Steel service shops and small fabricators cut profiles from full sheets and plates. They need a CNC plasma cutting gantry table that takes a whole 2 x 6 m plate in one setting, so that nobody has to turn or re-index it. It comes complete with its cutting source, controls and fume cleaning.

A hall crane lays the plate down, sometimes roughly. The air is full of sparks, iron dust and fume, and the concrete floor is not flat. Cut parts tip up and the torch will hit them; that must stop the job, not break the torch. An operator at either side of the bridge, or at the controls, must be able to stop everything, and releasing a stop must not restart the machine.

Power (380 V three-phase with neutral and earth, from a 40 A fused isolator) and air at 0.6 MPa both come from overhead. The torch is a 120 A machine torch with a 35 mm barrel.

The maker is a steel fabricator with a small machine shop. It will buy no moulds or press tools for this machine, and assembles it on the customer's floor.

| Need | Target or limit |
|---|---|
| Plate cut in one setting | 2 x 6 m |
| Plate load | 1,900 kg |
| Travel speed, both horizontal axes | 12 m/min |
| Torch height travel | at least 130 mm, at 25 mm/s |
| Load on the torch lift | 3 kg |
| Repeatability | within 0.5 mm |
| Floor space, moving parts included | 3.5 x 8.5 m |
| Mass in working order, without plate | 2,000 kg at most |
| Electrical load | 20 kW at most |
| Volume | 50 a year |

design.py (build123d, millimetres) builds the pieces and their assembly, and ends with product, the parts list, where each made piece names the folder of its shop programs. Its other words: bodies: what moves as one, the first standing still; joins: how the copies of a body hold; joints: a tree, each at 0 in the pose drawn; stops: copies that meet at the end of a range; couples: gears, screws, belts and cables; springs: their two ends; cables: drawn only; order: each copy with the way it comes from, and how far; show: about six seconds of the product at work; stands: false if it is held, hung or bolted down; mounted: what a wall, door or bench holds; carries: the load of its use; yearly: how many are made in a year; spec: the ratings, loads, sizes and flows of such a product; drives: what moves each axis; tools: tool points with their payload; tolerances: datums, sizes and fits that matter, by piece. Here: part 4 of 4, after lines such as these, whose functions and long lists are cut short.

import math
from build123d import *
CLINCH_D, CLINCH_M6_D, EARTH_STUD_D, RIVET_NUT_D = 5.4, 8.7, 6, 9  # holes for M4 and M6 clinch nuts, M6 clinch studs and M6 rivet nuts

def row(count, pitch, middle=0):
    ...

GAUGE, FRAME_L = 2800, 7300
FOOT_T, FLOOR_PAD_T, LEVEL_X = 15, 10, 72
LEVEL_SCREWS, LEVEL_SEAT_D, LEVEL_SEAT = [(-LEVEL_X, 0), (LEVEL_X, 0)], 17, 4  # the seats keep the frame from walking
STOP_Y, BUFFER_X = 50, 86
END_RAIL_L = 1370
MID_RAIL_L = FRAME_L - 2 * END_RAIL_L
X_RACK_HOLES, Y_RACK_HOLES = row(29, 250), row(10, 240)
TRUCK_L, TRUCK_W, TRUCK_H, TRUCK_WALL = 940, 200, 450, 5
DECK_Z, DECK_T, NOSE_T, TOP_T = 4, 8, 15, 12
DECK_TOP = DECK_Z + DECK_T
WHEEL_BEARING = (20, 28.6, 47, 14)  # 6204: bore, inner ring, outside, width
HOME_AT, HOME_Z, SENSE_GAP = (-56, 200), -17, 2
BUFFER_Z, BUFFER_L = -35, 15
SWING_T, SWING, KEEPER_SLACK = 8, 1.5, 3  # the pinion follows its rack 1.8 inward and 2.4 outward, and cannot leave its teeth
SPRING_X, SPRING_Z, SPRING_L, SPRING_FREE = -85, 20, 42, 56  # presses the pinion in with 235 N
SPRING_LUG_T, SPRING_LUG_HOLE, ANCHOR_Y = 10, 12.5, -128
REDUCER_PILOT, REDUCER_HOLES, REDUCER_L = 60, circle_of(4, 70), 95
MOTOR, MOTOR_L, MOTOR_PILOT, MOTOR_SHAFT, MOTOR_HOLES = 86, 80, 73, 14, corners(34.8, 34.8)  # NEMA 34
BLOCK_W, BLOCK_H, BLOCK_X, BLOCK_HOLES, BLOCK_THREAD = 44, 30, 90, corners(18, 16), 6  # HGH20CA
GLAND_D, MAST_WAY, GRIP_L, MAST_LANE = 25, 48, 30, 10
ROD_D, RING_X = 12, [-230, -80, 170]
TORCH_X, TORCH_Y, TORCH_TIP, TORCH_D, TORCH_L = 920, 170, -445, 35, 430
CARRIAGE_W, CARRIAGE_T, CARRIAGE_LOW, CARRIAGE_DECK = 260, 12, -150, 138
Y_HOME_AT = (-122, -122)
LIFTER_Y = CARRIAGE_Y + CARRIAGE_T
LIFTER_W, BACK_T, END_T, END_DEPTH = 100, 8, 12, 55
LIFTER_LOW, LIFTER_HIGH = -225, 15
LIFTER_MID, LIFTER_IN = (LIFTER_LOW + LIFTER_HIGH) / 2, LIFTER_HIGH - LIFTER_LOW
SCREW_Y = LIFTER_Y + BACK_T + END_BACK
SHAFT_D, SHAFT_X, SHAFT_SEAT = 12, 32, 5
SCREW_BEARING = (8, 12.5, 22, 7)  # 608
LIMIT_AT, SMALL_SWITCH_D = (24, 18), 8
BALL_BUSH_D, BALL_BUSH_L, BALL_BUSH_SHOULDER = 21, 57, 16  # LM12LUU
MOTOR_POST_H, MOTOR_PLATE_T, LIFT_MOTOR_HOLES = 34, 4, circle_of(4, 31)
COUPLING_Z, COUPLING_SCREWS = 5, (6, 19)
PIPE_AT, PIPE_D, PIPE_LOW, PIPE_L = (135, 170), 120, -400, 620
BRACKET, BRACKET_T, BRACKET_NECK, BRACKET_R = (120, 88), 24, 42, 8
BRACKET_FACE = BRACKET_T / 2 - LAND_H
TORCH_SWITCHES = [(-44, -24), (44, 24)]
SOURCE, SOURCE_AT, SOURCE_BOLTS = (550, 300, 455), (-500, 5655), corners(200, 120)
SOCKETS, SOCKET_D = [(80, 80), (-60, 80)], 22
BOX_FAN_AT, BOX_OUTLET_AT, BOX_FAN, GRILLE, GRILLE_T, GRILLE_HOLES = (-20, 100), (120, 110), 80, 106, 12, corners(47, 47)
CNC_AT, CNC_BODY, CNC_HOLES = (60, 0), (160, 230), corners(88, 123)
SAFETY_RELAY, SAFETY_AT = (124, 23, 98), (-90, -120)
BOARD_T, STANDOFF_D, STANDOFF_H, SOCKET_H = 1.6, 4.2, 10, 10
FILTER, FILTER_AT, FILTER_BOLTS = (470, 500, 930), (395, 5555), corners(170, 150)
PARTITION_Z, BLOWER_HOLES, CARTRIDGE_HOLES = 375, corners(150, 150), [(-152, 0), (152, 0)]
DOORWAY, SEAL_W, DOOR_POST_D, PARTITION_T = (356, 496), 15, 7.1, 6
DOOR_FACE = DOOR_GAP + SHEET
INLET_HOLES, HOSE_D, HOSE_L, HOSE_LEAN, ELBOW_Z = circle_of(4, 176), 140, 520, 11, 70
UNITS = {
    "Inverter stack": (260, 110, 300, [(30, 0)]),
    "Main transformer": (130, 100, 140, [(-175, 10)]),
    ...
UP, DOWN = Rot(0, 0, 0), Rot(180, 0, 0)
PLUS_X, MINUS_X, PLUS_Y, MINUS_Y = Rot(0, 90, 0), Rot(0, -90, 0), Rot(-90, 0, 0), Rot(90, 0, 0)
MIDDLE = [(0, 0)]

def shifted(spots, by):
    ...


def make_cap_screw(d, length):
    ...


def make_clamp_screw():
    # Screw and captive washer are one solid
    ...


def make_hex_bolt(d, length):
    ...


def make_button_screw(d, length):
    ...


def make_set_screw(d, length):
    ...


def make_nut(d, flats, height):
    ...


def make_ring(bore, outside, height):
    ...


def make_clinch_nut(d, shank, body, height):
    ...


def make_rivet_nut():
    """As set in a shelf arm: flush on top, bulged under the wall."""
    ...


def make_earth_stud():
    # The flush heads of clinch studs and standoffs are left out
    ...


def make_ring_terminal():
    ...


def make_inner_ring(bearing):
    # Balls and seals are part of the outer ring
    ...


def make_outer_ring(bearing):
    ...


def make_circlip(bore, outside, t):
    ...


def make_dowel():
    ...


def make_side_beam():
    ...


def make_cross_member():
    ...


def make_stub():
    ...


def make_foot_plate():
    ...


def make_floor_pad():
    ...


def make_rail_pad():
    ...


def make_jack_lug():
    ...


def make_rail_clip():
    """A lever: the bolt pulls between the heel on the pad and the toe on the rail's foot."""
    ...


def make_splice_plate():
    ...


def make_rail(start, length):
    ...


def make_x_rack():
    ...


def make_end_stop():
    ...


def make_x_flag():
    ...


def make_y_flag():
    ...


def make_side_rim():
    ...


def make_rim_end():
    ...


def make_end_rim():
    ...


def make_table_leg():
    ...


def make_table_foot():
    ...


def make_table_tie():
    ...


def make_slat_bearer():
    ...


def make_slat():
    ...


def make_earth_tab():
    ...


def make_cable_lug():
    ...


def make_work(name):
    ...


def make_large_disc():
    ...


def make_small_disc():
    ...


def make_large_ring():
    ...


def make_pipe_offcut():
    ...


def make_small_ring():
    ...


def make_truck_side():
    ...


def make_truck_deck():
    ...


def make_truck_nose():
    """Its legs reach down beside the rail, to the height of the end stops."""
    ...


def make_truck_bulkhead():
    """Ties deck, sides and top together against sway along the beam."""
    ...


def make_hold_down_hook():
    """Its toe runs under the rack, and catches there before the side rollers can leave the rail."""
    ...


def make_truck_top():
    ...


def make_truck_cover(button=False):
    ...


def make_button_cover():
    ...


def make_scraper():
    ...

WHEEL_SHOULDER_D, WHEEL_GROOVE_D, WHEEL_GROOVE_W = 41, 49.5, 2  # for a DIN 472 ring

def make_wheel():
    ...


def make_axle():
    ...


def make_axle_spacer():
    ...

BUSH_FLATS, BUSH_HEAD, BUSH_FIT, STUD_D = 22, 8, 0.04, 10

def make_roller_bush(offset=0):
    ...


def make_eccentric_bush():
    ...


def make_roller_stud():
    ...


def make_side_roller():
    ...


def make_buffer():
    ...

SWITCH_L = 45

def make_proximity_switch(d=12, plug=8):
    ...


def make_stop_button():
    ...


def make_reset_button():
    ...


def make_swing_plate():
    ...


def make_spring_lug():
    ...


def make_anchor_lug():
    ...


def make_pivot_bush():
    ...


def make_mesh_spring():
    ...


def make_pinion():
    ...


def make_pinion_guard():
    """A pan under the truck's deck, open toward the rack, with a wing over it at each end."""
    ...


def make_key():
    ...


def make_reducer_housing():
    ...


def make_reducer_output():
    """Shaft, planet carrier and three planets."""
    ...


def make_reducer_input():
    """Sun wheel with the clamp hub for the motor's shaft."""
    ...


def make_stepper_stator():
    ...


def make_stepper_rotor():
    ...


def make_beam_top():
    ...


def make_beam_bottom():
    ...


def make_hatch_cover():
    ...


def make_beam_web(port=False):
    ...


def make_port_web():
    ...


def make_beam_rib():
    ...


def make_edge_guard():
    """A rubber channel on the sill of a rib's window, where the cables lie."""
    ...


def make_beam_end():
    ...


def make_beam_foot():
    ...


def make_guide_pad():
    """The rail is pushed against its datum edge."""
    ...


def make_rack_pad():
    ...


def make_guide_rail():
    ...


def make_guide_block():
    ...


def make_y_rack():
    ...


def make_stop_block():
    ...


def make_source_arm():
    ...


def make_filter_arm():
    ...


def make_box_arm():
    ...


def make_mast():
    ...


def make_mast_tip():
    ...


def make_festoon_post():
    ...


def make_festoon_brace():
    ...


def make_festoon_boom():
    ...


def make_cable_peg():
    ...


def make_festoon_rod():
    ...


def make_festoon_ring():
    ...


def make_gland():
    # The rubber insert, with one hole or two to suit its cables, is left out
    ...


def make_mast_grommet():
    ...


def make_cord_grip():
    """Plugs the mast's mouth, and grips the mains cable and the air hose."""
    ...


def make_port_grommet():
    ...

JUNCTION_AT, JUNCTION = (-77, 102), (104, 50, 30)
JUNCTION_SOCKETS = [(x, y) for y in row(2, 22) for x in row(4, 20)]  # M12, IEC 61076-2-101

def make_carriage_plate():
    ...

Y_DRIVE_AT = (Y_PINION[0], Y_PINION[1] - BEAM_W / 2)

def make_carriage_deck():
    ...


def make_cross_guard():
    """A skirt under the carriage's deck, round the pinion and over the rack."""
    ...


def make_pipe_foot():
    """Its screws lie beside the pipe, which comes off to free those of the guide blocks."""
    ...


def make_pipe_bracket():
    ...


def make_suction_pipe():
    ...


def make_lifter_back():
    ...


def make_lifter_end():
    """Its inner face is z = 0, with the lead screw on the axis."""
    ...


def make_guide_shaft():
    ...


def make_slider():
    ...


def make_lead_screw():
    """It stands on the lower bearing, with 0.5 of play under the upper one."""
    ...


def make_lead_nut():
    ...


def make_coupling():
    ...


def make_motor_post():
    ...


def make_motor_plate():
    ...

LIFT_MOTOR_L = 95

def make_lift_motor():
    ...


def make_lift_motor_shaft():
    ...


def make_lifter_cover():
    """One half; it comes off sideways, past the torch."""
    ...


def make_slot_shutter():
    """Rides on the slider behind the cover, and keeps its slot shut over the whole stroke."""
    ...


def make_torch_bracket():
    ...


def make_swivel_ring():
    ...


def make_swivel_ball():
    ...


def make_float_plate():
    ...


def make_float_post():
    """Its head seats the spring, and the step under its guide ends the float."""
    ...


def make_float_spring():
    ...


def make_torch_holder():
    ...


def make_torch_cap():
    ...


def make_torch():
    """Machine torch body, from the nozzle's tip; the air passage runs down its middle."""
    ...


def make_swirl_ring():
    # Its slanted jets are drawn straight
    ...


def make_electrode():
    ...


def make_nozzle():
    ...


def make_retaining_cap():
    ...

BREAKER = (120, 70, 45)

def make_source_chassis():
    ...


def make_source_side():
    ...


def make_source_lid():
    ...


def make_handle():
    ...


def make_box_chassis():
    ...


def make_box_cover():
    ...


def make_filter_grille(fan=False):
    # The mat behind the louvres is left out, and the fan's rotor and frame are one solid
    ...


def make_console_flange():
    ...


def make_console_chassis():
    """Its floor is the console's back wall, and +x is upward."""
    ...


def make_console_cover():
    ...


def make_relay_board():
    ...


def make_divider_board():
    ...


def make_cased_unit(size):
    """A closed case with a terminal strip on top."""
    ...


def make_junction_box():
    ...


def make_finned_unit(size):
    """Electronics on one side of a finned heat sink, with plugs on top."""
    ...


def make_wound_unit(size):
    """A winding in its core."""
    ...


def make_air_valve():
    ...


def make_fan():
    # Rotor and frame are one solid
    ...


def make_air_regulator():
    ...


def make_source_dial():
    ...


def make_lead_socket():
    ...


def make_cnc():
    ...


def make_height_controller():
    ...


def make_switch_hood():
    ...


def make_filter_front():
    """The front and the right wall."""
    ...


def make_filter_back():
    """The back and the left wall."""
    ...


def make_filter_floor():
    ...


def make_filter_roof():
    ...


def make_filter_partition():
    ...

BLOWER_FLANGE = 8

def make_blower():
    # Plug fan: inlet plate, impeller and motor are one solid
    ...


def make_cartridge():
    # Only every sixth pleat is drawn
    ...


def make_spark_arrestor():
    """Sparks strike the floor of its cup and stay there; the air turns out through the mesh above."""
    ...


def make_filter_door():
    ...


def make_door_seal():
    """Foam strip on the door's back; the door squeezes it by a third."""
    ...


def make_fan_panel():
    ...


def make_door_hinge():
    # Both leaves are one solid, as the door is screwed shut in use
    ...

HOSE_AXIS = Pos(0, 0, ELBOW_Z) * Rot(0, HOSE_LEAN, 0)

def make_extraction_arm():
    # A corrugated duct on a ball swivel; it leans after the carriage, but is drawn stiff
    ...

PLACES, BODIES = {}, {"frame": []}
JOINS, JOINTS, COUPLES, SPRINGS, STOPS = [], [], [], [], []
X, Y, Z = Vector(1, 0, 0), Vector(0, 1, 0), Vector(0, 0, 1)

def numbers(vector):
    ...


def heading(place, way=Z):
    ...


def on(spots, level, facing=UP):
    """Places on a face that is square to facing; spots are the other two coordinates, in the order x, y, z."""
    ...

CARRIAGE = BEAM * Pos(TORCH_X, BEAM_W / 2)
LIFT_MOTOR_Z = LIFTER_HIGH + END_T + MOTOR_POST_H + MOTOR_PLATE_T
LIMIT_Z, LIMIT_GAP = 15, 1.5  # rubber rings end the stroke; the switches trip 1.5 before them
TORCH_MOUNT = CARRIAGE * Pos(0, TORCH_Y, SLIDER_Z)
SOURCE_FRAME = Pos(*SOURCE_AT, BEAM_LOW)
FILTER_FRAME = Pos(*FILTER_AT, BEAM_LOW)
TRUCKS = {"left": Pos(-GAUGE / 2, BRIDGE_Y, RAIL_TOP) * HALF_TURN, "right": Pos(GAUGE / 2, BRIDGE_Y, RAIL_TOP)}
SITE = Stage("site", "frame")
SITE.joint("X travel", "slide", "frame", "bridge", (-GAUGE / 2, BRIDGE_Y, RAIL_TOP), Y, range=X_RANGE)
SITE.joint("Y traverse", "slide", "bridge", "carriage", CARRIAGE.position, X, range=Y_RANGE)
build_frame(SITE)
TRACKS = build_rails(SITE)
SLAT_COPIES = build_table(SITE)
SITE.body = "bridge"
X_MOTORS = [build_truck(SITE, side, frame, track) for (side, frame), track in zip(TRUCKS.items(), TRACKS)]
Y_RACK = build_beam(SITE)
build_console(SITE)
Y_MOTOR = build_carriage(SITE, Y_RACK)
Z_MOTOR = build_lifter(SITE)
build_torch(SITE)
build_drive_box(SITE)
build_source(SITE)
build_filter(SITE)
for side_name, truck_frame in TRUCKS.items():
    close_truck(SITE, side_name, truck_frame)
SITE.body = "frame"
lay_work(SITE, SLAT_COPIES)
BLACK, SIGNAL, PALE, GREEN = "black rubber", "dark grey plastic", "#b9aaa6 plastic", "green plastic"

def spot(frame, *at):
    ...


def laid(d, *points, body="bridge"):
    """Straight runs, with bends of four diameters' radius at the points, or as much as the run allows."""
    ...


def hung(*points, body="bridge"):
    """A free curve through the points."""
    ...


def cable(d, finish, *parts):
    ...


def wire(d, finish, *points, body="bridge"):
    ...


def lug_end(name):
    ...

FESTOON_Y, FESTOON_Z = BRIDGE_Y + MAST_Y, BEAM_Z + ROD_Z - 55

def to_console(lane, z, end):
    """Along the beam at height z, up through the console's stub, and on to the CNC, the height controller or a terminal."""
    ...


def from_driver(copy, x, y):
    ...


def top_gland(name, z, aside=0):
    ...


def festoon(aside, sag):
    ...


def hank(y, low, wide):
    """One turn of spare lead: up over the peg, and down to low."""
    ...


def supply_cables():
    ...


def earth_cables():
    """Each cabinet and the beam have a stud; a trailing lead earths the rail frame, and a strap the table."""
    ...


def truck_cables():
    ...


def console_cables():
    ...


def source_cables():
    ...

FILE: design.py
def carriage_cables():
    moving = dict(body="carriage")
    torch, work = [spot(SOURCE_FRAME, -45 - SOURCE[0] / 2, *at) for at in SOCKETS]
    tail = spot(CARRIAGE, 0, TORCH_Y, TORCH_TIP + TORCH_L)
    plug = spot(CARRIAGE, *Y_DRIVE_AT, CARRIAGE_DECK + SWING_T + REDUCER_L + MOTOR_L + 12)
    socket = [spot(CARRIAGE, x, LIFTER_Y + JUNCTION[2], z) for x, z in shifted(JUNCTION_SOCKETS, JUNCTION_AT)]
    motor = spot(CARRIAGE, 0, SCREW_Y, LIFT_MOTOR_Z + LIFT_MOTOR_L)
    home = spot(CARRIAGE, *Y_HOME_AT, CARRIAGE_DECK - DECK_TOP + HOME_Z + SWITCH_L)
    reach = SWITCH_L + LIMIT_GAP - LIMIT_Z
    high = spot(CARRIAGE, -LIMIT_AT[0], SCREW_Y + LIMIT_AT[1], LIFTER_HIGH + reach)
    low = spot(CARRIAGE, LIMIT_AT[0], SCREW_Y + LIMIT_AT[1], LIFTER_LOW - reach)
    left, right = [spot(TORCH_MOUNT, *at, BRACKET_FACE - SWITCH_L) for at in TORCH_SWITCHES]
    duct, pipe = FILTER_FRAME * Pos(0, 0, FILTER[2]) * HOSE_AXIS, spot(CARRIAGE, *PIPE_AT, PIPE_LOW + PIPE_L)
    mouth, lug = spot(duct, 0, 0, HOSE_L), lug_end("work")
    coil = [(RING_X[1] - 20 + 165 * math.sin(a), FESTOON_Y - 20 + 3 * a, 1470 - 185 * math.cos(a)) for a in (k * math.pi / 4 for k in range(9))]
    return [
        cable(16, BLACK, laid(16, torch, torch - X * 40),
              hung((-960, 5735, 980), *hank(5735, 800, 75), *hank(5755, 900, 110), *hank(5775, 760, 60), *hank(5795, 800, 90)[:3], (-700, 5815, 1760), *festoon(-12, 30)),
              laid(16, tail + Z * 400, tail, body="torch")),
        cable(14, BLACK, laid(14, work, work - X * 40),
              hung((-950, 5640, 980), *hank(5678, 850, 95), *hank(5696, 950, 50), *hank(5714, 800, 120)[:5], (-880, 5700, 1000), (-860, 5660, 730), (-700, 5620, 460),
                   (-630, 5600, 520), (-720, 5570, 640), (-900, 5560, 740), (-960, 5560, 670), (-800, 5520, 430), (-680, 5250, 380), (-760, 5200, 380), (-880, 5480, 450),
                   (-1030, 5700, 780), (-1130, 5760, 830), (-1250, 5760, 600), (-1275, 5800, 200), (-1275, 6200, 150), (-1275, 6290, 90), (-1275, 6200, 25), (-1275, 5900, 20)),
              laid(14, lug + Y * 60, lug, body="frame")),
        cable(9, BLACK, laid(9, *from_driver(1, 42, 5880), top_gland("motor", 895), top_gland("motor", 1650)), hung((-730, FESTOON_Y + 32, 1745), *festoon(12, 60)),
              laid(9, plug + Z * 80, plug, **moving)),
        cable(9, BLACK, laid(9, *to_console(2, 870, "THC")[::-1], top_gland("lifter", 870), top_gland("lifter", 1640)),
              hung((-720, 5822, 1715), (-640, 5825, 1705), (-520, 5836, 1590), (-320, 5836, 1340), *coil, (70, 5856, 1370), (100, 5856, 1690), *festoon(2, 0)[4:]),
              laid(9, socket[4] + Vector(0, 110, 110), socket[4] + Y * 110, socket[4], **moving)),
        wire(5, SIGNAL, motor, motor + Z * 40, (socket[7].X, socket[7].Y + 60, motor.Z + 40), socket[7] + Y * 60, socket[7], **moving),
        wire(4, SIGNAL, home, home + Z * 60, (socket[5].X, socket[5].Y + 60, home.Z + 60), socket[5] + Y * 60, socket[5], **moving),
        wire(4, SIGNAL, high, high + Z * 20, high + Vector(-28, 0, 20), high + Vector(-28, 45, 14), socket[3] + Y * 70, socket[3], **moving),
        wire(4, SIGNAL, low, low - Z * 25, low + Vector(-100, 0, -25), socket[2] + Vector(-8, 45, -50), socket[2] + Y * 45, socket[2], **moving),
        *[cable(4, SIGNAL, laid(4, plug, (plug.X, switch.Y, plug.Z), (plug.X, switch.Y, plug.Z - 40), **moving),
                laid(4, (plug.X, switch.Y, switch.Z), (plug.X, switch.Y, switch.Z - 35), switch - Z * 35, switch, body="torch slide"))
          for plug, switch in ((socket[1], left), (socket[0], right))],
        cable(124, "#55575a plastic", [["bridge", numbers(mouth), heading(duct)]], laid(124, (pipe.X, pipe.Y, mouth.Z - 30), pipe, **moving)),
    ]


def copies(name, piece):
    return [place * piece for place in PLACES[name]]


if __name__ == "__main__":
    assembly = Compound(children=[
        *copies("Side beam", make_side_beam()),  # Side beam
        *copies("Cross member", make_cross_member()),  # Cross member
        *copies("End stop", make_end_stop()),  # End stop
        *copies("Foot stub", make_stub()),  # Foot stub
        *copies("Foot plate", make_foot_plate()),  # Foot plate
        *copies("Floor pad", make_floor_pad()),  # Floor pad
        *copies("Rail pad", make_rail_pad()),  # Rail pad
        *copies("Jack lug", make_jack_lug()),  # Jack lug
        *copies("X flag", make_x_flag()),  # X flag
        *copies("Splice plate", make_splice_plate()),  # Splice plate
        *copies("Rail clip", make_rail_clip()),  # Rail clip
        *copies("Table foot", make_table_foot()),  # Table foot
        *copies("Table leg", make_table_leg()),  # Table leg
        *copies("Table tie", make_table_tie()),  # Table tie
        *copies("Side rim", make_side_rim()),  # Side rim
        *copies("Rim end", make_rim_end()),  # Rim end
        *copies("End rim", make_end_rim()),  # End rim
        *copies("Slat bearer", make_slat_bearer()),  # Slat bearer
        *copies("Earth tab", make_earth_tab()),  # Earth tab
        *copies("Slat", make_slat()),  # Slat
        *copies("Truck deck", make_truck_deck()),  # Truck deck
        *copies("Truck side", make_truck_side()),  # Truck side
        *copies("Truck nose", make_truck_nose()),  # Truck nose
        *copies("Truck bulkhead", make_truck_bulkhead()),  # Truck bulkhead
        *copies("Hold-down hook", make_hold_down_hook()),  # Hold-down hook
        *copies("Truck top", make_truck_top()),  # Truck top
        *copies("Pinion guard", make_pinion_guard()),  # Pinion guard
        *copies("Truck cover", make_truck_cover()),  # Truck cover
        *copies("Button cover", make_button_cover()),  # Button cover
        *copies("Scraper", make_scraper()),  # Scraper
        *copies("Wheel", make_wheel()),  # Wheel
        *copies("Axle", make_axle()),  # Axle
        *copies("Axle spacer", make_axle_spacer()),  # Axle spacer
        *copies("Roller bush", make_roller_bush()),  # Roller bush
        *copies("Eccentric bush", make_eccentric_bush()),  # Eccentric bush
        *copies("Anchor lug", make_anchor_lug()),  # Anchor lug
        *copies("Swing plate", make_swing_plate()),  # Swing plate
        *copies("Spring lug", make_spring_lug()),  # Spring lug
        *copies("Pivot bush", make_pivot_bush()),  # Pivot bush
        *copies("Mesh spring", make_mesh_spring()),  # Mesh spring
        *copies("Pinion", make_pinion()),  # Pinion
        *copies("Beam bottom", make_beam_bottom()),  # Beam bottom
        *copies("Beam top", make_beam_top()),  # Beam top
        *copies("Beam web", make_beam_web()),  # Beam web
        *copies("Port web", make_port_web()),  # Port web
        *copies("Beam rib", make_beam_rib()),  # Beam rib
        *copies("Beam end", make_beam_end()),  # Beam end
        *copies("Beam foot", make_beam_foot()),  # Beam foot
        *copies("Hatch cover", make_hatch_cover()),  # Hatch cover
        *copies("Guide pad", make_guide_pad()),  # Guide pad
        *copies("Rack pad", make_rack_pad()),  # Rack pad
        *copies("Stop block", make_stop_block()),  # Stop block
        *copies("Y flag", make_y_flag()),  # Y flag
        *copies("Console stub", make_stub()),  # Console stub
        *copies("Console flange", make_console_flange()),  # Console flange
        *copies("Source arm", make_source_arm()),  # Source arm
        *copies("Filter arm", make_filter_arm()),  # Filter arm
        *copies("Box arm", make_box_arm()),  # Box arm
        *copies("Mast", make_mast()),  # Mast
        *copies("Mast tip", make_mast_tip()),  # Mast tip
        *copies("Festoon post", make_festoon_post()),  # Festoon post
        *copies("Festoon brace", make_festoon_brace()),  # Festoon brace
        *copies("Festoon boom", make_festoon_boom()),  # Festoon boom
        *copies("Cable peg", make_cable_peg()),  # Cable peg
        *copies("Festoon rod", make_festoon_rod()),  # Festoon rod
        *copies("Carriage plate", make_carriage_plate()),  # Carriage plate
        *copies("Carriage deck", make_carriage_deck()),  # Carriage deck
        *copies("Cross guard", make_cross_guard()),  # Cross guard
        *copies("Pipe foot", make_pipe_foot()),  # Pipe foot
        *copies("Pipe bracket", make_pipe_bracket()),  # Pipe bracket
        *copies("Suction pipe", make_suction_pipe()),  # Suction pipe
        *copies("Lifter back", make_lifter_back()),  # Lifter back
        *copies("Lifter end", make_lifter_end()),  # Lifter end
        *copies("Slider", make_slider()),  # Slider
        *copies("Motor post", make_motor_post()),  # Motor post
        *copies("Motor plate", make_motor_plate()),  # Motor plate
        *copies("Lifter cover", make_lifter_cover()),  # Lifter cover
        *copies("Slot shutter", make_slot_shutter()),  # Slot shutter
        *copies("Torch bracket", make_torch_bracket()),  # Torch bracket
        *copies("Float plate", make_float_plate()),  # Float plate
        *copies("Float post", make_float_post()),  # Float post
        *copies("Float spring", make_float_spring()),  # Float spring
        *copies("Torch holder", make_torch_holder()),  # Torch holder
        *copies("Torch cap", make_torch_cap()),  # Torch cap
        *copies("Source chassis", make_source_chassis()),  # Source chassis
        *copies("Source side", make_source_side()),  # Source side
        *copies("Source lid", make_source_lid()),  # Source lid
        *copies("Box chassis", make_box_chassis()),  # Box chassis
        *copies("Box cover", make_box_cover()),  # Box cover
        *copies("Console chassis", make_console_chassis()),  # Console chassis
        *copies("Console cover", make_console_cover()),  # Console cover
        *copies("Relay board", make_relay_board()),  # Relay board
        *copies("Divider board", make_divider_board()),  # Divider board
        *copies("Filter floor", make_filter_floor()),  # Filter floor
        *copies("Filter back", make_filter_back()),  # Filter back
        *copies("Filter front", make_filter_front()),  # Filter front
        *copies("Filter roof", make_filter_roof()),  # Filter roof
        *copies("Filter door", make_filter_door()),  # Filter door
        *copies("Fan panel", make_fan_panel()),  # Fan panel
        *copies("Filter partition", make_filter_partition()),  # Filter partition
        *copies("Skeleton sheet", make_work("Skeleton sheet")),  # Skeleton sheet
        *copies("Notched sheet", make_work("Notched sheet")),  # Notched sheet
        *copies("Long offcut", make_work("Long offcut")),  # Long offcut
        *copies("Angle offcut", make_work("Angle offcut")),  # Angle offcut
        *copies("Pierced strip", make_work("Pierced strip")),  # Pierced strip
        *copies("Pierced sheet", make_work("Pierced sheet")),  # Pierced sheet
        *copies("Fresh sheet", make_work("Fresh sheet")),  # Fresh sheet
        *copies("Wide blank", make_work("Wide blank")),  # Wide blank
        *copies("Narrow blank", make_work("Narrow blank")),  # Narrow blank
        *copies("Large ring", make_large_ring()),  # Large ring
        *copies("Large disc", make_large_disc()),  # Large disc
        *copies("Small ring", make_small_ring()),  # Small ring
        *copies("Small disc", make_small_disc()),  # Small disc
        *copies("Middle rail", make_rail(END_RAIL_L, MID_RAIL_L)),  # Middle rail
        *copies("End rail", make_rail(0, END_RAIL_L)),  # End rail
        *copies("X rack", make_x_rack()),  # X rack
        *copies("Y rack", make_y_rack()),  # Y rack
        *copies("Cable lug", make_cable_lug()),  # Cable lug
        *copies("Reducer housing", make_reducer_housing()),  # Reducer housing
        *copies("Reducer output", make_reducer_output()),  # Reducer output
        *copies("Reducer input", make_reducer_input()),  # Reducer input
        *copies("Stepper stator", make_stepper_stator()),  # Stepper stator
        *copies("Stepper rotor", make_stepper_rotor()),  # Stepper rotor
        *copies("Key", make_key()),  # Key
        *copies("Roller stud", make_roller_stud()),  # Roller stud
        *copies("Side roller", make_side_roller()),  # Side roller
        *copies("Bore circlip", make_circlip(41, WHEEL_GROOVE_D, 1.75)),  # Bore circlip
        *copies("Axle washer", make_ring(8.4, 24, 2)),  # Axle washer
        *copies("Buffer", make_buffer()),  # Buffer
        *copies("Home switch", make_proximity_switch()),  # Home switch
        *copies("Limit switch", make_proximity_switch(SMALL_SWITCH_D, 6)),  # Limit switch
        *copies("Stop button", make_stop_button()),  # Stop button
        *copies("Reset button", make_reset_button()),  # Reset button
        *copies("Ring nut M22", make_nut(22, 27, 6)),  # Ring nut M22
        *copies("Gland", make_gland()),  # Gland
        *copies("Gland nut", make_nut(GLAND_D, 32, 6)),  # Gland nut
        *copies("Port grommet", make_port_grommet()),  # Port grommet
        *copies("Mast grommet", make_mast_grommet()),  # Mast grommet
        *copies("Edge guard", make_edge_guard()),  # Edge guard
        *copies("Cord grip", make_cord_grip()),  # Cord grip
        *copies("Door seal", make_door_seal()),  # Door seal
        *copies("Pipe offcut", make_pipe_offcut()),  # Pipe offcut
        *copies("Rivet nut", make_rivet_nut()),  # Rivet nut
        *copies("Ring terminal", make_ring_terminal()),  # Ring terminal
        *copies("Arc starter", make_cased_unit(UNITS["Arc starter"])),  # Arc starter
        *copies("Pilot resistor", make_cased_unit(UNITS["Pilot resistor"])),  # Pilot resistor
        *copies("Source breaker", make_cased_unit(BREAKER)),  # Source breaker
        *copies("Torch connector", make_lead_socket()),  # Torch connector
        *copies("Clamp screw M5x30", make_clamp_screw()),  # Clamp screw M5x30
        *copies("Festoon ring", make_festoon_ring()),  # Festoon ring
        *copies("Guide rail", make_guide_rail()),  # Guide rail
        *copies("Guide block", make_guide_block()),  # Guide block
        *copies("Junction box", make_junction_box()),  # Junction box
        *copies("Guide shaft", make_guide_shaft()),  # Guide shaft
        *copies("Ball bushing", make_ring(SHAFT_D + 0.04, BALL_BUSH_D, BALL_BUSH_L)),  # Ball bushing
        *copies("Lifter buffer", make_ring(SHAFT_D - 0.4, 26, LIMIT_Z)),  # Lifter buffer
        *copies("Lead screw", make_lead_screw()),  # Lead screw
        *copies("Lead nut", make_lead_nut()),  # Lead nut
        *copies("Coupling", make_coupling()),  # Coupling
        *copies("Lift motor", make_lift_motor()),  # Lift motor
        *copies("Lift motor shaft", make_lift_motor_shaft()),  # Lift motor shaft
        *copies("Torch", make_torch()),  # Torch
        *copies("Electrode", make_electrode()),  # Electrode
        *copies("Swirl ring", make_swirl_ring()),  # Swirl ring
        *copies("Nozzle", make_nozzle()),  # Nozzle
        *copies("Retaining cap", make_retaining_cap()),  # Retaining cap
        *copies("Swivel ring", make_swivel_ring()),  # Swivel ring
        *copies("Swivel ball", make_swivel_ball()),  # Swivel ball
        *copies("Torch switch", make_proximity_switch(SMALL_SWITCH_D, 6)),  # Torch switch
        *copies("Inverter stack", make_finned_unit(UNITS["Inverter stack"])),  # Inverter stack
        *copies("Main transformer", make_wound_unit(UNITS["Main transformer"])),  # Main transformer
        *copies("Output reactor", make_wound_unit(UNITS["Output reactor"])),  # Output reactor
        *copies("Air valve", make_air_valve()),  # Air valve
        *copies("Fan", make_fan()),  # Fan
        *copies("Air regulator", make_air_regulator()),  # Air regulator
        *copies("Source control panel", make_source_dial()),  # Source control panel
        *copies("Lead socket", make_lead_socket()),  # Lead socket
        *copies("Handle", make_handle()),  # Handle
        *copies("Stepper driver", make_finned_unit(UNITS["Stepper driver"])),  # Stepper driver
        *copies("Motor supply", make_cased_unit(UNITS["Motor supply"])),  # Motor supply
        *copies("Control supply", make_cased_unit(UNITS["Control supply"])),  # Control supply
        *copies("Contactor", make_cased_unit(UNITS["Contactor"])),  # Contactor
        *copies("Main contactor", make_cased_unit(UNITS["Main contactor"])),  # Main contactor
        *copies("Safety relay", make_cased_unit(SAFETY_RELAY)),  # Safety relay
        *copies("Filter fan", make_filter_grille(fan=True)),  # Filter fan
        *copies("Outlet filter", make_filter_grille()),  # Outlet filter
        *copies("Mains filter", make_cased_unit(UNITS["Mains filter"])),  # Mains filter
        *copies("Terminal block", make_cased_unit(UNITS["Terminal block"])),  # Terminal block
        *copies("CNC controller", make_cnc()),  # CNC controller
        *copies("Height controller", make_height_controller()),  # Height controller
        *copies("Blower", make_blower()),  # Blower
        *copies("Filter cartridge", make_cartridge()),  # Filter cartridge
        *copies("Spark arrestor", make_spark_arrestor()),  # Spark arrestor
        *copies("Door hinge", make_door_hinge()),  # Door hinge
        *copies("Blower switch", make_switch_hood()),  # Blower switch
        *copies("Extraction arm", make_extraction_arm()),  # Extraction arm
        *copies("Cap screw M3x8", make_cap_screw(3, 8)),  # Cap screw M3x8
        *copies("Cap screw M4x12", make_cap_screw(4, 12)),  # Cap screw M4x12
        *copies("Cap screw M4x50", make_cap_screw(4, 50)),  # Cap screw M4x50
        *copies("Cap screw M5x16", make_cap_screw(5, 16)),  # Cap screw M5x16
        *copies("Cap screw M5x55", make_cap_screw(5, 55)),  # Cap screw M5x55
        *copies("Cap screw M6x12", make_cap_screw(6, 12)),  # Cap screw M6x12
        *copies("Cap screw M6x16", make_cap_screw(6, 16)),  # Cap screw M6x16
        *copies("Cap screw M6x20", make_cap_screw(6, 20)),  # Cap screw M6x20
        *copies("Cap screw M6x40", make_cap_screw(6, 40)),  # Cap screw M6x40
        *copies("Cap screw M8x20", make_cap_screw(8, 20)),  # Cap screw M8x20
        *copies("Cap screw M12x25", make_cap_screw(12, 25)),  # Cap screw M12x25
        *copies("Spring bolt", make_cap_screw(10, 110)),  # Spring bolt
        *copies("Levelling screw", make_hex_bolt(16, 50)),  # Levelling screw
        *copies("Jack screw", make_hex_bolt(6, 40)),  # Jack screw
        *copies("Bolt M8x12", make_hex_bolt(8, 12)),  # Bolt M8x12
        *copies("Bolt M8x20", make_hex_bolt(8, 20)),  # Bolt M8x20
        *copies("Bolt M8x25", make_hex_bolt(8, 25)),  # Bolt M8x25
        *copies("Button screw M4x8", make_button_screw(4, 8)),  # Button screw M4x8
        *copies("Button screw M8x20", make_button_screw(8, 20)),  # Button screw M8x20
        *copies("Set screw M4x6", make_set_screw(4, 6)),  # Set screw M4x6
        *copies("Set screw M5x6", make_set_screw(5, 6)),  # Set screw M5x6
        *copies("Nut M16", make_nut(16, 24, 14.8)),  # Nut M16
        *copies("Nut M10", make_nut(10, 16, 8.4)),  # Nut M10
        *copies("Nut M8x1", make_nut(8, 13, 4)),  # Nut M8x1
        *copies("Nut M10x1", make_nut(10, 16, 5)),  # Nut M10x1
        *copies("Nut M12x1", make_nut(12, 18, 6)),  # Nut M12x1
        *copies("Washer M10", make_ring(10.5, 20, 2)),  # Washer M10
        *copies("Washer M6", make_ring(6.4, 12, 1.6)),  # Washer M6
        *copies("Nut M6", make_nut(6, 10, 5.2)),  # Nut M6
        *copies("Clinch nut", make_clinch_nut(4, CLINCH_D, 7.9, 2)),  # Clinch nut
        *copies("Clinch nut M6", make_clinch_nut(6, CLINCH_M6_D, 11, 4)),  # Clinch nut M6
        *copies("Earth stud", make_earth_stud()),  # Earth stud
        *copies("Door post", make_ring(4, DOOR_POST_D, DOOR_FACE)),  # Door post
        *copies("Dowel", make_dowel()),  # Dowel
        *copies("Standoff", make_ring(3, STANDOFF_D, STANDOFF_H)),  # Standoff
        *copies("Wheel bearing outer", make_outer_ring(WHEEL_BEARING)),  # Wheel bearing outer
        *copies("Wheel bearing inner", make_inner_ring(WHEEL_BEARING)),  # Wheel bearing inner
        *copies("Screw bearing outer", make_outer_ring(SCREW_BEARING)),  # Screw bearing outer
        *copies("Screw bearing inner", make_inner_ring(SCREW_BEARING)),  # Screw bearing inner
    ])

STEEL, DC01, C45, ALUMINIUM = "mild steel S235", "steel DC01", "steel C45", "aluminium 6061-T6"
FRAME_PAINT, TABLE_PAINT, ORANGE = "#677273 paint", "#62645f paint", "#cf842c paint"
GREY, LIGHT_GREY, DARK_GREY = "#888d90 paint", "#b9b5b0 paint", "#3d3f3f paint"
SOURCE_BLUE, FILTER_BLUE = "#44728c paint", "#4a82b8 paint"
ZINC, BLACK_STEEL, ANODISED = "zinc steel", "blackened steel", "aluminium"
STEPPER = "stepper motor NEMA 34, 4.5 N m, 48 V 6 A"
REDUCER = "planetary reducer size 80, 5:1, with clamp hub"
FOLLOWER = "cam follower KR26, sealed"
LEAD_SCREW = "lead screw Tr12 x 2 with flanged nut"
SWIVEL = "polymer spherical plain bearing 35 x 55 x 25, dry running"
LIFT_MOTOR = "DC gear motor 24 V 30 W, 750 rpm, 0.3 N m, with suppression capacitors"


def made(folder, material, finish, **more):
    return {"folder": folder, "material": material, "finish": finish, **more}


def bought(name, material, finish, grams, threads=(), **more):
    return {"bought": name, "material": material, "finish": finish, "grams": grams, "threads": list(threads), **more}


def work(name):
    # Bought as whole sheet, and cut by this machine
    return {"bought": f"{name} of 2 mm stainless steel", "material": "stainless steel 304", "finish": "#d9d9db paint", "prop": True}


def tapped(d, pitch, span, spots=MIDDLE, axis=UP):
    return [{"male": False, "d": d, "pitch": pitch, "from": numbers(a.position), "to": numbers(b.position)}
            for a, b in zip(on(spots, span[0], axis), on(spots, span[1], axis))]


def threaded(d, pitch, start, end):
    return [{"male": True, "d": d, "pitch": pitch, "from": [0, 0, start], "to": [0, 0, end]}]


def every(piece):
    return [f"{piece}-{k + 1}" for k in range(len(PLACES[piece]))]


product = {
    "name": "CNC plasma cutting gantry robot with slat table",
    "yearly": 50,
    # All set screws, and the screws of drives, axles, hooks, racks, guides, carriage, lifter and torch mount, go in with medium thread lock.
    "pieces": {
        "Side beam": made("side_beam", STEEL, FRAME_PAINT),
        "Cross member": made("cross_member", STEEL, "#8595a0 paint"),
        "End stop": made("end_stop", STEEL, GREY),
        "Foot stub": made("stub", STEEL, FRAME_PAINT),
        "Foot plate": made("foot_plate", STEEL, FRAME_PAINT, threads=tapped(16, 2, (FOOT_T, 0), LEVEL_SCREWS)),
        "Floor pad": made("floor_pad", STEEL, FRAME_PAINT),
        "Rail pad": made("rail_pad", STEEL, FRAME_PAINT),
        "Jack lug": made("jack_lug", STEEL, FRAME_PAINT),
        "X flag": made("x_flag", STEEL, FRAME_PAINT),
        "Splice plate": made("splice_plate", STEEL, ZINC),
        "Rail clip": made("rail_clip", C45, ZINC),
        "Table foot": made("table_foot", STEEL, TABLE_PAINT),
        "Table leg": made("table_leg", STEEL, TABLE_PAINT),
        "Table tie": made("table_tie", STEEL, TABLE_PAINT),
        "Side rim": made("side_rim", STEEL, TABLE_PAINT),
        "Rim end": made("rim_end", STEEL, TABLE_PAINT),
        "End rim": made("end_rim", STEEL, TABLE_PAINT),
        "Slat bearer": made("slat_bearer", STEEL, BLACK_STEEL),
        "Earth tab": made("earth_tab", STEEL, "steel"),
        "Slat": made("slat", STEEL, BLACK_STEEL),
        "Truck deck": made("truck_deck", STEEL, ORANGE, threads=tapped(12, 1, (DECK_T, 0), [HOME_AT])),
        "Truck side": made("truck_side", STEEL, "#a5794a paint"),
        "Truck nose": made("truck_nose", STEEL, GREY),
        "Truck bulkhead": made("truck_bulkhead", STEEL, ORANGE),
        "Hold-down hook": made("hold_down_hook", STEEL, ZINC),
        "Truck top": made("truck_top", STEEL, ORANGE),
        "Pinion guard": made("pinion_guard", DC01, GREY),
        "Truck cover": made("truck_cover", DC01, GREY),
        "Button cover": made("button_cover", DC01, GREY),
        "Scraper": made("scraper", "brass C260", "brass"),
        "Wheel": made("wheel", C45, BLACK_STEEL),
        "Axle": made("axle", C45, BLACK_STEEL),
        "Axle spacer": made("axle_spacer", STEEL, ZINC),
        "Roller bush": made("roller_bush", C45, BLACK_STEEL),
        "Eccentric bush": made("eccentric_bush", C45, BLACK_STEEL),
        "Anchor lug": made("anchor_lug", STEEL, ORANGE, threads=tapped(10, 1.5, row(2, SPRING_LUG_T), [(0, SPRING_Z)], PLUS_Y)),
        "Swing plate": made("swing_plate", STEEL, ZINC),
        "Spring lug": made("spring_lug", STEEL, ZINC),
        "Pivot bush": made("pivot_bush", "phosphor bronze", "bronze"),
        "Mesh spring": made("mesh_spring", "spring steel", BLACK_STEEL),
        "Pinion": made("pinion", C45, BLACK_STEEL),
        "Beam bottom": made("beam_bottom", STEEL, ORANGE),
        "Beam top": made("beam_top", STEEL, ORANGE),
        "Beam web": made("beam_web", STEEL, ORANGE),
        "Port web": made("port_web", STEEL, ORANGE),
        "Beam rib": made("beam_rib", STEEL, ORANGE),
        "Beam end": made("beam_end", STEEL, ORANGE),
        "Beam foot": made("beam_foot", STEEL, ORANGE),
        "Hatch cover": made("hatch_cover", DC01, ORANGE),
        "Guide pad": made("guide_pad", STEEL, ORANGE),
        "Rack pad": made("rack_pad", STEEL, ORANGE),
        "Stop block": made("stop_block", STEEL, ORANGE),
        "Y flag": made("y_flag", STEEL, ORANGE),
        "Console stub": made("stub", STEEL, ORANGE),
        "Console flange": made("console_flange", STEEL, ORANGE),
        "Source arm": made("source_arm", STEEL, GREY),
        "Filter arm": made("filter_arm", STEEL, GREY),
        "Box arm": made("box_arm", STEEL, GREY),
        "Mast": made("mast", STEEL, GREY),
        "Mast tip": made("mast_tip", STEEL, GREY),
        "Festoon post": made("festoon_post", STEEL, GREY),
        "Festoon brace": made("festoon_brace", STEEL, GREY),
        "Festoon boom": made("festoon_boom", STEEL, GREY),
        "Cable peg": made("cable_peg", STEEL, GREY),
        "Festoon rod": made("festoon_rod", STEEL, GREY),
        "Carriage plate": made("carriage_plate", STEEL, LIGHT_GREY),
        "Carriage deck": made("carriage_deck", STEEL, LIGHT_GREY, threads=tapped(12, 1, (0, -DECK_T), [Y_HOME_AT])),
        "Cross guard": made("cross_guard", STEEL, LIGHT_GREY),
        "Pipe foot": made("pipe_foot", STEEL, LIGHT_GREY),
        "Pipe bracket": made("pipe_bracket", STEEL, LIGHT_GREY),
        "Suction pipe": made("suction_pipe", STEEL, LIGHT_GREY),
        "Lifter back": made("lifter_back", ALUMINIUM, ANODISED),
        "Lifter end": made("lifter_end", ALUMINIUM, ANODISED, threads=tapped(SMALL_SWITCH_D, 1, (0, -END_T), [LIMIT_AT])),
        "Slider": made("slider", ALUMINIUM, ANODISED),
        "Motor post": made("motor_post", ALUMINIUM, ANODISED),
        "Motor plate": made("motor_plate", ALUMINIUM, ANODISED),
        "Lifter cover": made("lifter_cover", DC01, DARK_GREY),
        "Slot shutter": made("slot_shutter", DC01, ZINC),
        "Torch bracket": made("torch_bracket", ALUMINIUM, ANODISED, threads=tapped(SMALL_SWITCH_D, 1, (BRACKET_FACE, -BRACKET_T / 2), TORCH_SWITCHES)),
        "Float plate": made("float_plate", STEEL, ZINC),
        "Float post": made("float_post", C45, BLACK_STEEL),
        "Float spring": made("float_spring", "spring steel", BLACK_STEEL),
        "Torch holder": made("torch_holder", "phenolic laminate", "brown plastic"),
        "Torch cap": made("torch_cap", "phenolic laminate", "brown plastic"),
        "Source chassis": made("source_chassis", DC01, DARK_GREY),
        "Source side": made("source_side", DC01, SOURCE_BLUE),
        "Source lid": made("source_lid", DC01, SOURCE_BLUE),
        "Box chassis": made("box_chassis", DC01, DARK_GREY),
        "Box cover": made("box_cover", DC01, "#66747d paint"),
        "Console chassis": made("console_chassis", DC01, DARK_GREY),
        "Console cover": made("console_cover", DC01, DARK_GREY),
        "Relay board": made("relay_board", "FR4", "green plastic"),
        "Divider board": made("divider_board", "FR4", "green plastic"),
        "Filter floor": made("filter_floor", DC01, FILTER_BLUE),
        "Filter back": made("filter_back", DC01, FILTER_BLUE),
        "Filter front": made("filter_front", DC01, FILTER_BLUE),
        "Filter roof": made("filter_roof", DC01, FILTER_BLUE),
        "Filter door": made("filter_door", DC01, FILTER_BLUE),
        "Fan panel": made("fan_panel", DC01, FILTER_BLUE),
        "Filter partition": made("filter_partition", STEEL, FILTER_BLUE),
        "Skeleton sheet": work("skeleton sheet"),
        "Notched sheet": work("notched sheet"),
        "Long offcut": work("long offcut"),
        "Angle offcut": work("angle offcut"),
        "Pierced strip": work("pierced strip"),
        "Pierced sheet": work("pierced sheet"),
        "Fresh sheet": work("fresh sheet"),
        "Wide blank": work("wide blank"),
        "Narrow blank": work("narrow blank"),
        "Large ring": work("large ring"),
        "Large disc": work("large disc"),
        "Small ring": work("small ring"),
        "Small disc": work("small disc"),
        "Middle rail": bought("machined T rail ISO 7465 T75/B, 4560 long, drilled", "steel", "steel", 39400),
        "End rail": bought("machined T rail ISO 7465 T75/B, 1370 long, drilled", "steel", "steel", 11800),
        "X rack": bought("rack module 2, 20 x 20, C45, a run of six matched lengths", "steel", "steel", 20300, tapped(6, 1, (0, 12), [(y, 0) for y in X_RACK_HOLES], PLUS_X)),
        "Y rack": bought("rack module 2, 20 x 20, 360 teeth, C45", "steel", "steel", 6200),
        "Cable lug": bought("crimp cable lug 35 mm2 M8", "copper", "copper", 30),
        "Reducer housing": bought(REDUCER, "steel", "aluminium", 1700,
                                  tapped(6, 1, (0, 15), REDUCER_HOLES) + tapped(5, 0.8, (REDUCER_L, REDUCER_L - 12), MOTOR_HOLES)),
        "Reducer output": bought(REDUCER, "steel", "steel", 700),
        "Reducer input": bought(REDUCER, "steel", "steel", 200),
        "Stepper stator": bought(STEPPER, "steel", "black paint", 1700),
        "Stepper rotor": bought(STEPPER, "steel", "steel", 700),
        "Key": bought("parallel key DIN 6885 A 5 x 5 x 28", "steel", "steel", 6),
        "Roller stud": bought(FOLLOWER, "steel", "steel", 30, threaded(STUD_D, 1, 12, 24)),
        "Side roller": bought(FOLLOWER, "steel", "steel", 32),
        "Bore circlip": bought("circlip DIN 472 47 x 1.75", "spring steel", BLACK_STEEL, 7, flexible=True),
        "Axle washer": bought("large washer ISO 7093 M8", "steel", ZINC, 6),
        "Buffer": bought("rubber buffer 25 x 15 with M6 stud", "rubber NR", "black rubber", 16, threaded(6, 1, 0, -10)),
        "Home switch": bought("flush inductive home switch M12, 24 V, 4 mm, with plug", "brass", "nickel", 30, threaded(12, 1, 0, SWITCH_L - 5)),
        "Limit switch": bought("flush inductive limit switch M8, 24 V, 3 mm on steel and aluminium, with plug", "stainless steel", "steel", 15, threaded(SMALL_SWITCH_D, 1, 0, SWITCH_L - 5)),
        "Stop button": bought("emergency stop button 22 mm, latching, two positively opening NC contacts, 24 V 3 A", "PA6", "red plastic", 60, threaded(22, 1, 0, -16)),
        "Reset button": bought("push button 22 mm, NO, 24 V 3 A", "PA6", "blue plastic", 40, threaded(22, 1, 0, -16)),
        "Ring nut M22": bought("panel nut M22 x 1", "PA6", "black plastic", 3, tapped(22, 1, (0, 6))),
        "Gland": bought("cable gland M25 with strain relief, 9 to 17 mm", "PA6", "black plastic", 20, threaded(GLAND_D, 1.5, 0, -10)),
        "Gland nut": bought("gland lock nut M25 x 1.5", "PA6", "black plastic", 4, tapped(GLAND_D, 1.5, (0, 6))),
        "Port grommet": bought("oval cable grommet 170 x 40", "rubber EPDM", "black rubber", 60),
        "Mast grommet": bought("cable grommet for a 48 mm hole", "rubber EPDM", "black rubber", 6),
        "Edge guard": bought("self-adhesive rubber edge channel for 4 mm plate, 110 long", "rubber EPDM", "black rubber", 9),
        "Cord grip": bought("split cord grip with strain relief for 60 mm tube, 20 and 12 mm", "rubber EPDM", "black rubber", 100),
        "Door seal": bought("self-adhesive foam sealing strip 15 x 6", "foam", "black rubber", 20),
        "Pipe offcut": bought("offcut of 219 x 6 steel pipe", "steel", "#66564c paint", 3900, prop=True),
        "Rivet nut": bought("knurled rivet nut M6, flush head", "steel", ZINC, 4, tapped(6, 1, (-5, -12)), set=True),
        "Ring terminal": bought("serrated earth ring terminal M6, to 10 mm2", "copper", "copper", 4),
        "Arc starter": bought("high-frequency pilot arc starter with pilot relay, 230 V", "PA6", "black plastic", 450),
        "Pilot resistor": bought("aluminium-housed wirewound pilot arc resistor, 2 ohm, 20 A for 3 s", "aluminium", "aluminium", 200),
        "Source breaker": bought("enclosed circuit breaker, 3 pole, 400 V 40 A", "PA6", "black plastic", 450),
        "Torch connector": bought("plasma central connector with plug: 120 A, air passage and pilot pin", "brass", "black plastic", 200, threaded(SOCKET_D, 1, 0, -16)),
        "Clamp screw M5x30": bought("socket cap screw M5 x 30 with captive washer, ISO 10644", "steel", ZINC, 6, threaded(5, 0.8, -7, -29)),
        "Festoon ring": bought("welded steel ring 4 x 76", "steel", ZINC, 25),
        "Guide rail": bought("profile rail HGR20, 2380 long", "steel", "steel", 5260),
        "Guide block": bought("profile rail block HGH20CA with wipers", "steel", "steel", 300, tapped(5, 0.8, (BLOCK_H, BLOCK_H - BLOCK_THREAD), BLOCK_HOLES)),
        "Junction box": bought("sensor junction box, 8 keyed M12 sockets, 24 V 4 A", "PA6", "black plastic", 160),
        "Guide shaft": bought("hardened ground shaft 12 h6 x 250, ends tapped M5", "steel", "chrome", 215,
                              [t for s in (-1, 1) for t in tapped(5, 0.8, (s * (LIFTER_IN / 2 + SHAFT_SEAT), s * (LIFTER_IN / 2 + SHAFT_SEAT - 15)))]),
        "Ball bushing": bought("linear ball bushing LM12LUU", "steel", "steel", 80),
        "Lifter buffer": bought("rubber buffer ring 12 x 26 x 15", "rubber NBR", "black rubber", 7),
        "Lead screw": bought(LEAD_SCREW, "stainless steel", "steel", 200),
        "Lead nut": bought(LEAD_SCREW, "bronze", "bronze", 50),

        "Coupling": bought("beam coupling 20 x 25, bores 6 and 8", "aluminium", "aluminium", 18, tapped(4, 0.7, (10, 3), [(0, z) for z in COUPLING_SCREWS], PLUS_Y)),
        "Lift motor": bought(LIFT_MOTOR, "steel", "zinc steel", 400, tapped(3, 0.5, (0, 6), LIFT_MOTOR_HOLES)),
        "Lift motor shaft": bought(LIFT_MOTOR, "steel", "steel", 30),
        "Torch": bought("plasma machine torch 120 A, barrel 35 mm", "brass", "#e3d9b8 plastic", 1100, threaded(26, 1.5, 30, 45) + tapped(6, 1, (30, 40))),
        "Electrode": bought("plasma electrode with hafnium insert", "copper", "copper", 14, threaded(6, 1, 30, 38)),
        "Swirl ring": bought("plasma swirl ring", "ceramic", "white plastic", 6),
        "Nozzle": bought("plasma nozzle 1.6 mm", "copper", "copper", 16),
        "Retaining cap": bought("plasma retaining cap", "brass", "brass", 60, tapped(26, 1.5, (44, 29))),
        "Swivel ring": bought(SWIVEL, "PA6-GF30", "black plastic", 20),
        "Swivel ball": bought(SWIVEL, "acetal (POM)", "#d8c67a plastic", 22),
        "Torch switch": bought("flush inductive sensor M8, 24 V, 2 mm, with plug", "brass", "nickel", 15, threaded(SMALL_SWITCH_D, 1, 0, SWITCH_L - 5)),
        "Inverter stack": bought("IGBT inverter module 380 V 18 kW with control board, heat sink and thermal cut-out", "aluminium", "aluminium", 8000),
        "Main transformer": bought("ferrite transformer 18 kW with rectifier", "copper", "copper", 5000),
        "Output reactor": bought("output choke 120 A", "copper", "copper", 3000),
        "Air valve": bought("air solenoid valve 24 V 5 W with pressure switch", "brass", "brass", 400),
        "Fan": bought("fan 150 mm 230 V 30 W", "PBT-GF30", "black plastic", 700),
        "Air regulator": bought("air regulator with water trap and gauge, 10 bar", "aluminium", "dark grey paint", 500),
        "Source control panel": bought("current setting panel with display, 24 V", "ABS", "black plastic", 250),
        "Lead socket": bought("insulated welding socket with plug, 200 A", "brass", "black plastic", 150, threaded(SOCKET_D, 1, 0, -16)),
        "Handle": bought("bow handle 120 mm", "PA6-GF30", "black plastic", 35),
        "Stepper driver": bought("stepper driver DM860, 80 V 7.2 A", "aluminium", "black paint", 600),
        "Motor supply": bought("power supply 230 V to 48 V 12.5 A 600 W", "aluminium", "aluminium", 1300),
        "Control supply": bought("power supply 230 V to 24 V 5 A 120 W", "aluminium", "aluminium", 400),
        "Contactor": bought("contactor 12 A with mirror contact, coil 24 V DC 2.4 W", "PA6", "grey plastic", 450),
        "Main contactor": bought("contactor 3 pole 400 V 50 A with a 10 A auxiliary pole and a mirror contact, coil 24 V DC 6 W", "PA6", "grey plastic", 600),
        "Safety relay": bought("two-channel safety relay with force-guided contacts and monitored reset, 24 V 2.5 W, outputs 6 A", "PA6", "yellow plastic", 190),
        "Filter fan": bought("filter fan 80 mm with mat and gasket, IP54, 24 V 3 W", "ABS", "grey plastic", 200, tapped(4, 0.7, (0, 8.5), GRILLE_HOLES)),
        "Outlet filter": bought("outlet filter 80 mm with mat and gasket, IP54", "ABS", "grey plastic", 80, tapped(4, 0.7, (0, 8.5), GRILLE_HOLES)),
        "Mains filter": bought("mains EMC suppressor 250 V 10 A", "steel", "zinc steel", 220),
        "Terminal block": bought("terminal block 5 pole 400 V 63 A with a 10 A fuse and earth foot", "PA6", "grey plastic", 250),
        "CNC controller": bought("cutting CNC with 7 inch screen, stop and collision inputs, 24 V 30 W", "aluminium", "black paint", 1800, tapped(4, 0.7, (0, 8.5), CNC_HOLES)),
        "Height controller": bought("arc voltage height controller 24 V, PWM output 2 A", "steel", "#3f8c8c paint", 800),
        "Blower": bought("plug fan 380 V 750 W with thermal cut-out", "steel", "zinc steel", 12000, tapped(6, 1, (BLOWER_FLANGE, 0), CARTRIDGE_HOLES)),
        "Filter cartridge": bought("flame-retardant pleated filter cartridge 280 x 400", "polyester", "white plastic", 2500),
        "Spark arrestor": bought("mesh spark arrestor 200 mm with drop-out cup", "stainless steel 304", "steel", 1300),
        "Door hinge": bought("cranked cabinet hinge 56 x 36", "zinc", "dark grey paint", 55),
        "Blower switch": bought("enclosed motor circuit breaker 380 V 2.5 A with no-volt release", "ABS", "#8fb0cc plastic", 350),
        "Extraction arm": bought("flame-retardant self-supporting extraction duct 140 mm with swivel flange", "PVC", "#74767c plastic", 2000),
        "Cap screw M3x8": {"bought": "ISO4762 M3x8"},
        "Cap screw M4x12": {"bought": "ISO4762 M4x12"},
        "Cap screw M4x50": {"bought": "ISO4762 M4x50"},
        "Cap screw M5x16": {"bought": "ISO4762 M5x16"},
        "Cap screw M5x55": {"bought": "ISO4762 M5x55"},
        "Cap screw M6x12": {"bought": "ISO4762 M6x12"},
        "Cap screw M6x16": {"bought": "ISO4762 M6x16"},
        "Cap screw M6x20": {"bought": "ISO4762 M6x20"},
        "Cap screw M6x40": {"bought": "ISO4762 M6x40"},
        "Cap screw M8x20": {"bought": "ISO4762 M8x20"},
        "Cap screw M12x25": {"bought": "ISO4762 M12x25"},
        "Spring bolt": {"bought": "ISO4762 M10x110"},
        "Levelling screw": {"bought": "ISO4017 M16x50"},
        "Jack screw": {"bought": "ISO4017 M6x40"},
        "Bolt M8x12": {"bought": "ISO4017 M8x12"},
        "Bolt M8x20": {"bought": "ISO4017 M8x20"},
        "Bolt M8x25": {"bought": "ISO4017 M8x25"},
        "Button screw M4x8": {"bought": "ISO7380 M4x8"},
        "Button screw M8x20": {"bought": "ISO7380 M8x20"},
        "Set screw M4x6": {"bought": "ISO4026 M4x6"},
        "Set screw M5x6": {"bought": "ISO4026 M5x6"},
        "Nut M16": {"bought": "ISO4032 M16"},
        "Nut M10": {"bought": "ISO4032 M10"},
        "Nut M8x1": {"bought": "ISO4035 M8x1"},
        "Nut M10x1": {"bought": "ISO4035 M10x1"},
        "Nut M12x1": {"bought": "ISO4035 M12x1"},
        "Washer M10": {"bought": "ISO7089 M10"},
        "Washer M6": {"bought": "ISO7089 M6"},
        "Nut M6": {"bought": "ISO4032 M6"},
        "Clinch nut": {"bought": "CLINCH M4"},
        "Clinch nut M6": {"bought": "CLINCH M6"},
        "Earth stud": {"bought": "STUD M6x16"},
        "Door post": {"bought": "STANDOFF M4x6"},
        "Dowel": {"bought": "ISO2338 8x20"},
        "Standoff": {"bought": "STANDOFF M3x10"},
        "Wheel bearing outer": {"bought": "BEARING 6204"},
        "Wheel bearing inner": {"bought": "BEARING 6204"},
        "Screw bearing outer": {"bought": "BEARING 608"},
        "Screw bearing inner": {"bought": "BEARING 608"},
    },
    "bodies": BODIES,
    "joins": JOINS,
    "joints": JOINTS,
    "stops": STOPS,
    "couples": COUPLES,
    "springs": SPRINGS,
    # A stepper gives 1.3 N m at 477 rpm: 300 N at its rack. The mesh spring holds the teeth in up to 650 N.
    # The lift motor gives 260 N through its screw, whose lead angle of 3.3 degrees holds the torch without a brake.
    "drives": [
        *[{"joint": "X travel", "by": motor, "rated": 300, "peak": 600, "speed": 200, "brake": False} for motor in X_MOTORS],
        {"joint": "Y traverse", "by": Y_MOTOR, "rated": 300, "peak": 600, "speed": 200, "brake": False},
        {"joint": "Z lift", "by": Z_MOTOR, "rated": 200, "peak": 400, "speed": 25, "brake": False},
    ],
    "tools": [{"on": "Nozzle-1", "at": numbers((CARRIAGE * Pos(0, TORCH_Y, TORCH_TIP)).position), "payload_kg": 3}],
    # Supply rails
    #   380 V three phase from the hall's fused 40 A isolator: overhead cable 5 x 6 mm2 > mast > terminal block > main contactor,
    #     > source breaker > inverter (30 A, 4 x 6 mm2), and > motor breaker > blower (2 A)
    #   Earth: terminal block > a masked stud each on drive box, beam, console, plasma source and fume filter;
    #     beam > trailing lead > rail frame > strap > table, both 16 mm2; the work pole is earthed at the table's tab only
    #   230 V, 10 A fused: terminal block > mains filter > control supply, and through both contactors > motor supply
    #   48 V, 12.5 A: motor supply > three stepper drivers (7.2 A peak each)
    #   24 V, 5 A: control supply > filter fan (0.1 A), and > fuse on the relay board > CNC (1.3 A) and safety relay (0.1 A),
    #     and through its output > height controller (2 A), both contactors (0.35 A), arming and torch relays (0.1 A)
    #   Arc, 120 A, capped at 16 kW by the inverter's control board: inverter > transformer > reactor > torch lead; back by the work lead from the table's earth tab
    #   Pilot arc, 20 A: electrode > nozzle > pilot pin > arc starter's relay > pilot resistor > rectifier's work pole
    # Loads and inputs
    #   Left, right and cross steppers (6 A): a driver each, 4 x 1.5 mm2 screened, through the beam or over the festoon
    #   Lift motor (1.3 A), two limit switches, two torch switches, cross home switch: junction box > 12 core festoon cable > height controller > CNC
    #   Torch switches: while the lift seeks the plate either one marks its height; at any other time it stops the axes and the arc
    #   Left and right home switches: 3 core cables through the beam > CNC inputs
    #   Three stop buttons, in series on two channels: relay board > safety relay, which drops both contactors, the lift drive and the torch relay
    #   Reset button, in series with both contactors' mirror contacts: safety relay. It starts nothing: the arming relay has opened
    #     the CNC's stop input, which ends the program and asks for homing, and it pulls in only once the torch command is off
    #   Arc voltage: divider board 50:1, 0 to -6 V from earth > screened pair > height controller; fan, air valve and arc starter: inverter's control board
    #   There are no brakes or encoders: the steppers run open loop and the lead screw locks itself
    "cables": supply_cables() + earth_cables() + truck_cables() + console_cables() + source_cables() + carriage_cables(),
    "order": SITE.steps,
    "show": [
        {"move": {"X travel": -2400, "Y traverse": -1700, "Z lift": 40}, "seconds": 1.6},  # rapid to the sheet
        {"move": {"Z lift": -93}, "seconds": 0.6},  # down until the nozzle touches it
        {"move": {"Z lift": -95, "torch float": 2}, "seconds": 0.15},  # the torch floats off its switches
        {"move": {"Z lift": -93, "torch float": 0}, "seconds": 0.15},
        {"move": {"Z lift": -89}, "seconds": 0.2},  # up to 4 mm over it, and pierce
        {"move": {"X travel": -3200}, "seconds": 0.7, "steady": True},  # cut a rectangle
        {"move": {"Y traverse": -900}, "seconds": 0.7, "steady": True},
        {"move": {"X travel": -2400}, "seconds": 0.7, "steady": True},
        {"move": {"Y traverse": -1700}, "seconds": 0.7, "steady": True},
        {"move": {"Z lift": 0}, "seconds": 0.5},
        {"move": {"X travel": 0, "Y traverse": 0}, "seconds": 1.5},  # park
    ],
    "carries": [{"on": SLAT_COPIES, "newtons": 19000}],
    # Floor pads and table feet are anchored through their holes; the anchors belong to the floor
    "stands": False,
    "mounted": every("Floor pad") + every("Table foot"),
    "tolerances": {"together": [["Truck top", "Beam foot"], ["Carriage plate", "Lifter back"]]},  # dowelled once the bridge is square and the torch plumb
    "spec": {
        "grams": 1550000, "size": [3010, FRAME_L, None], "volts": 380, "watts": 20000,
        "mates": [["Reducer housing-1", "NEMA 34"]],
        "loads": [
            {"on": "Truck nose-1", "newtons": 2500, "way": [0, 1, 0], "at": numbers(spot(TRUCKS["left"], -BUFFER_X, TRUCK_L / 2, BUFFER_Z))},  # at the end stop, at full speed
        ],
        "flows": [
            {"of": "air", "bar": 5, "bore": 1, "in": numbers(spot(CARRIAGE, 0, TORCH_Y, TORCH_TIP + TORCH_L - 2)), "out": numbers(spot(CARRIAGE, 0, TORCH_Y, TORCH_TIP + 1))},
        ],
    },
}
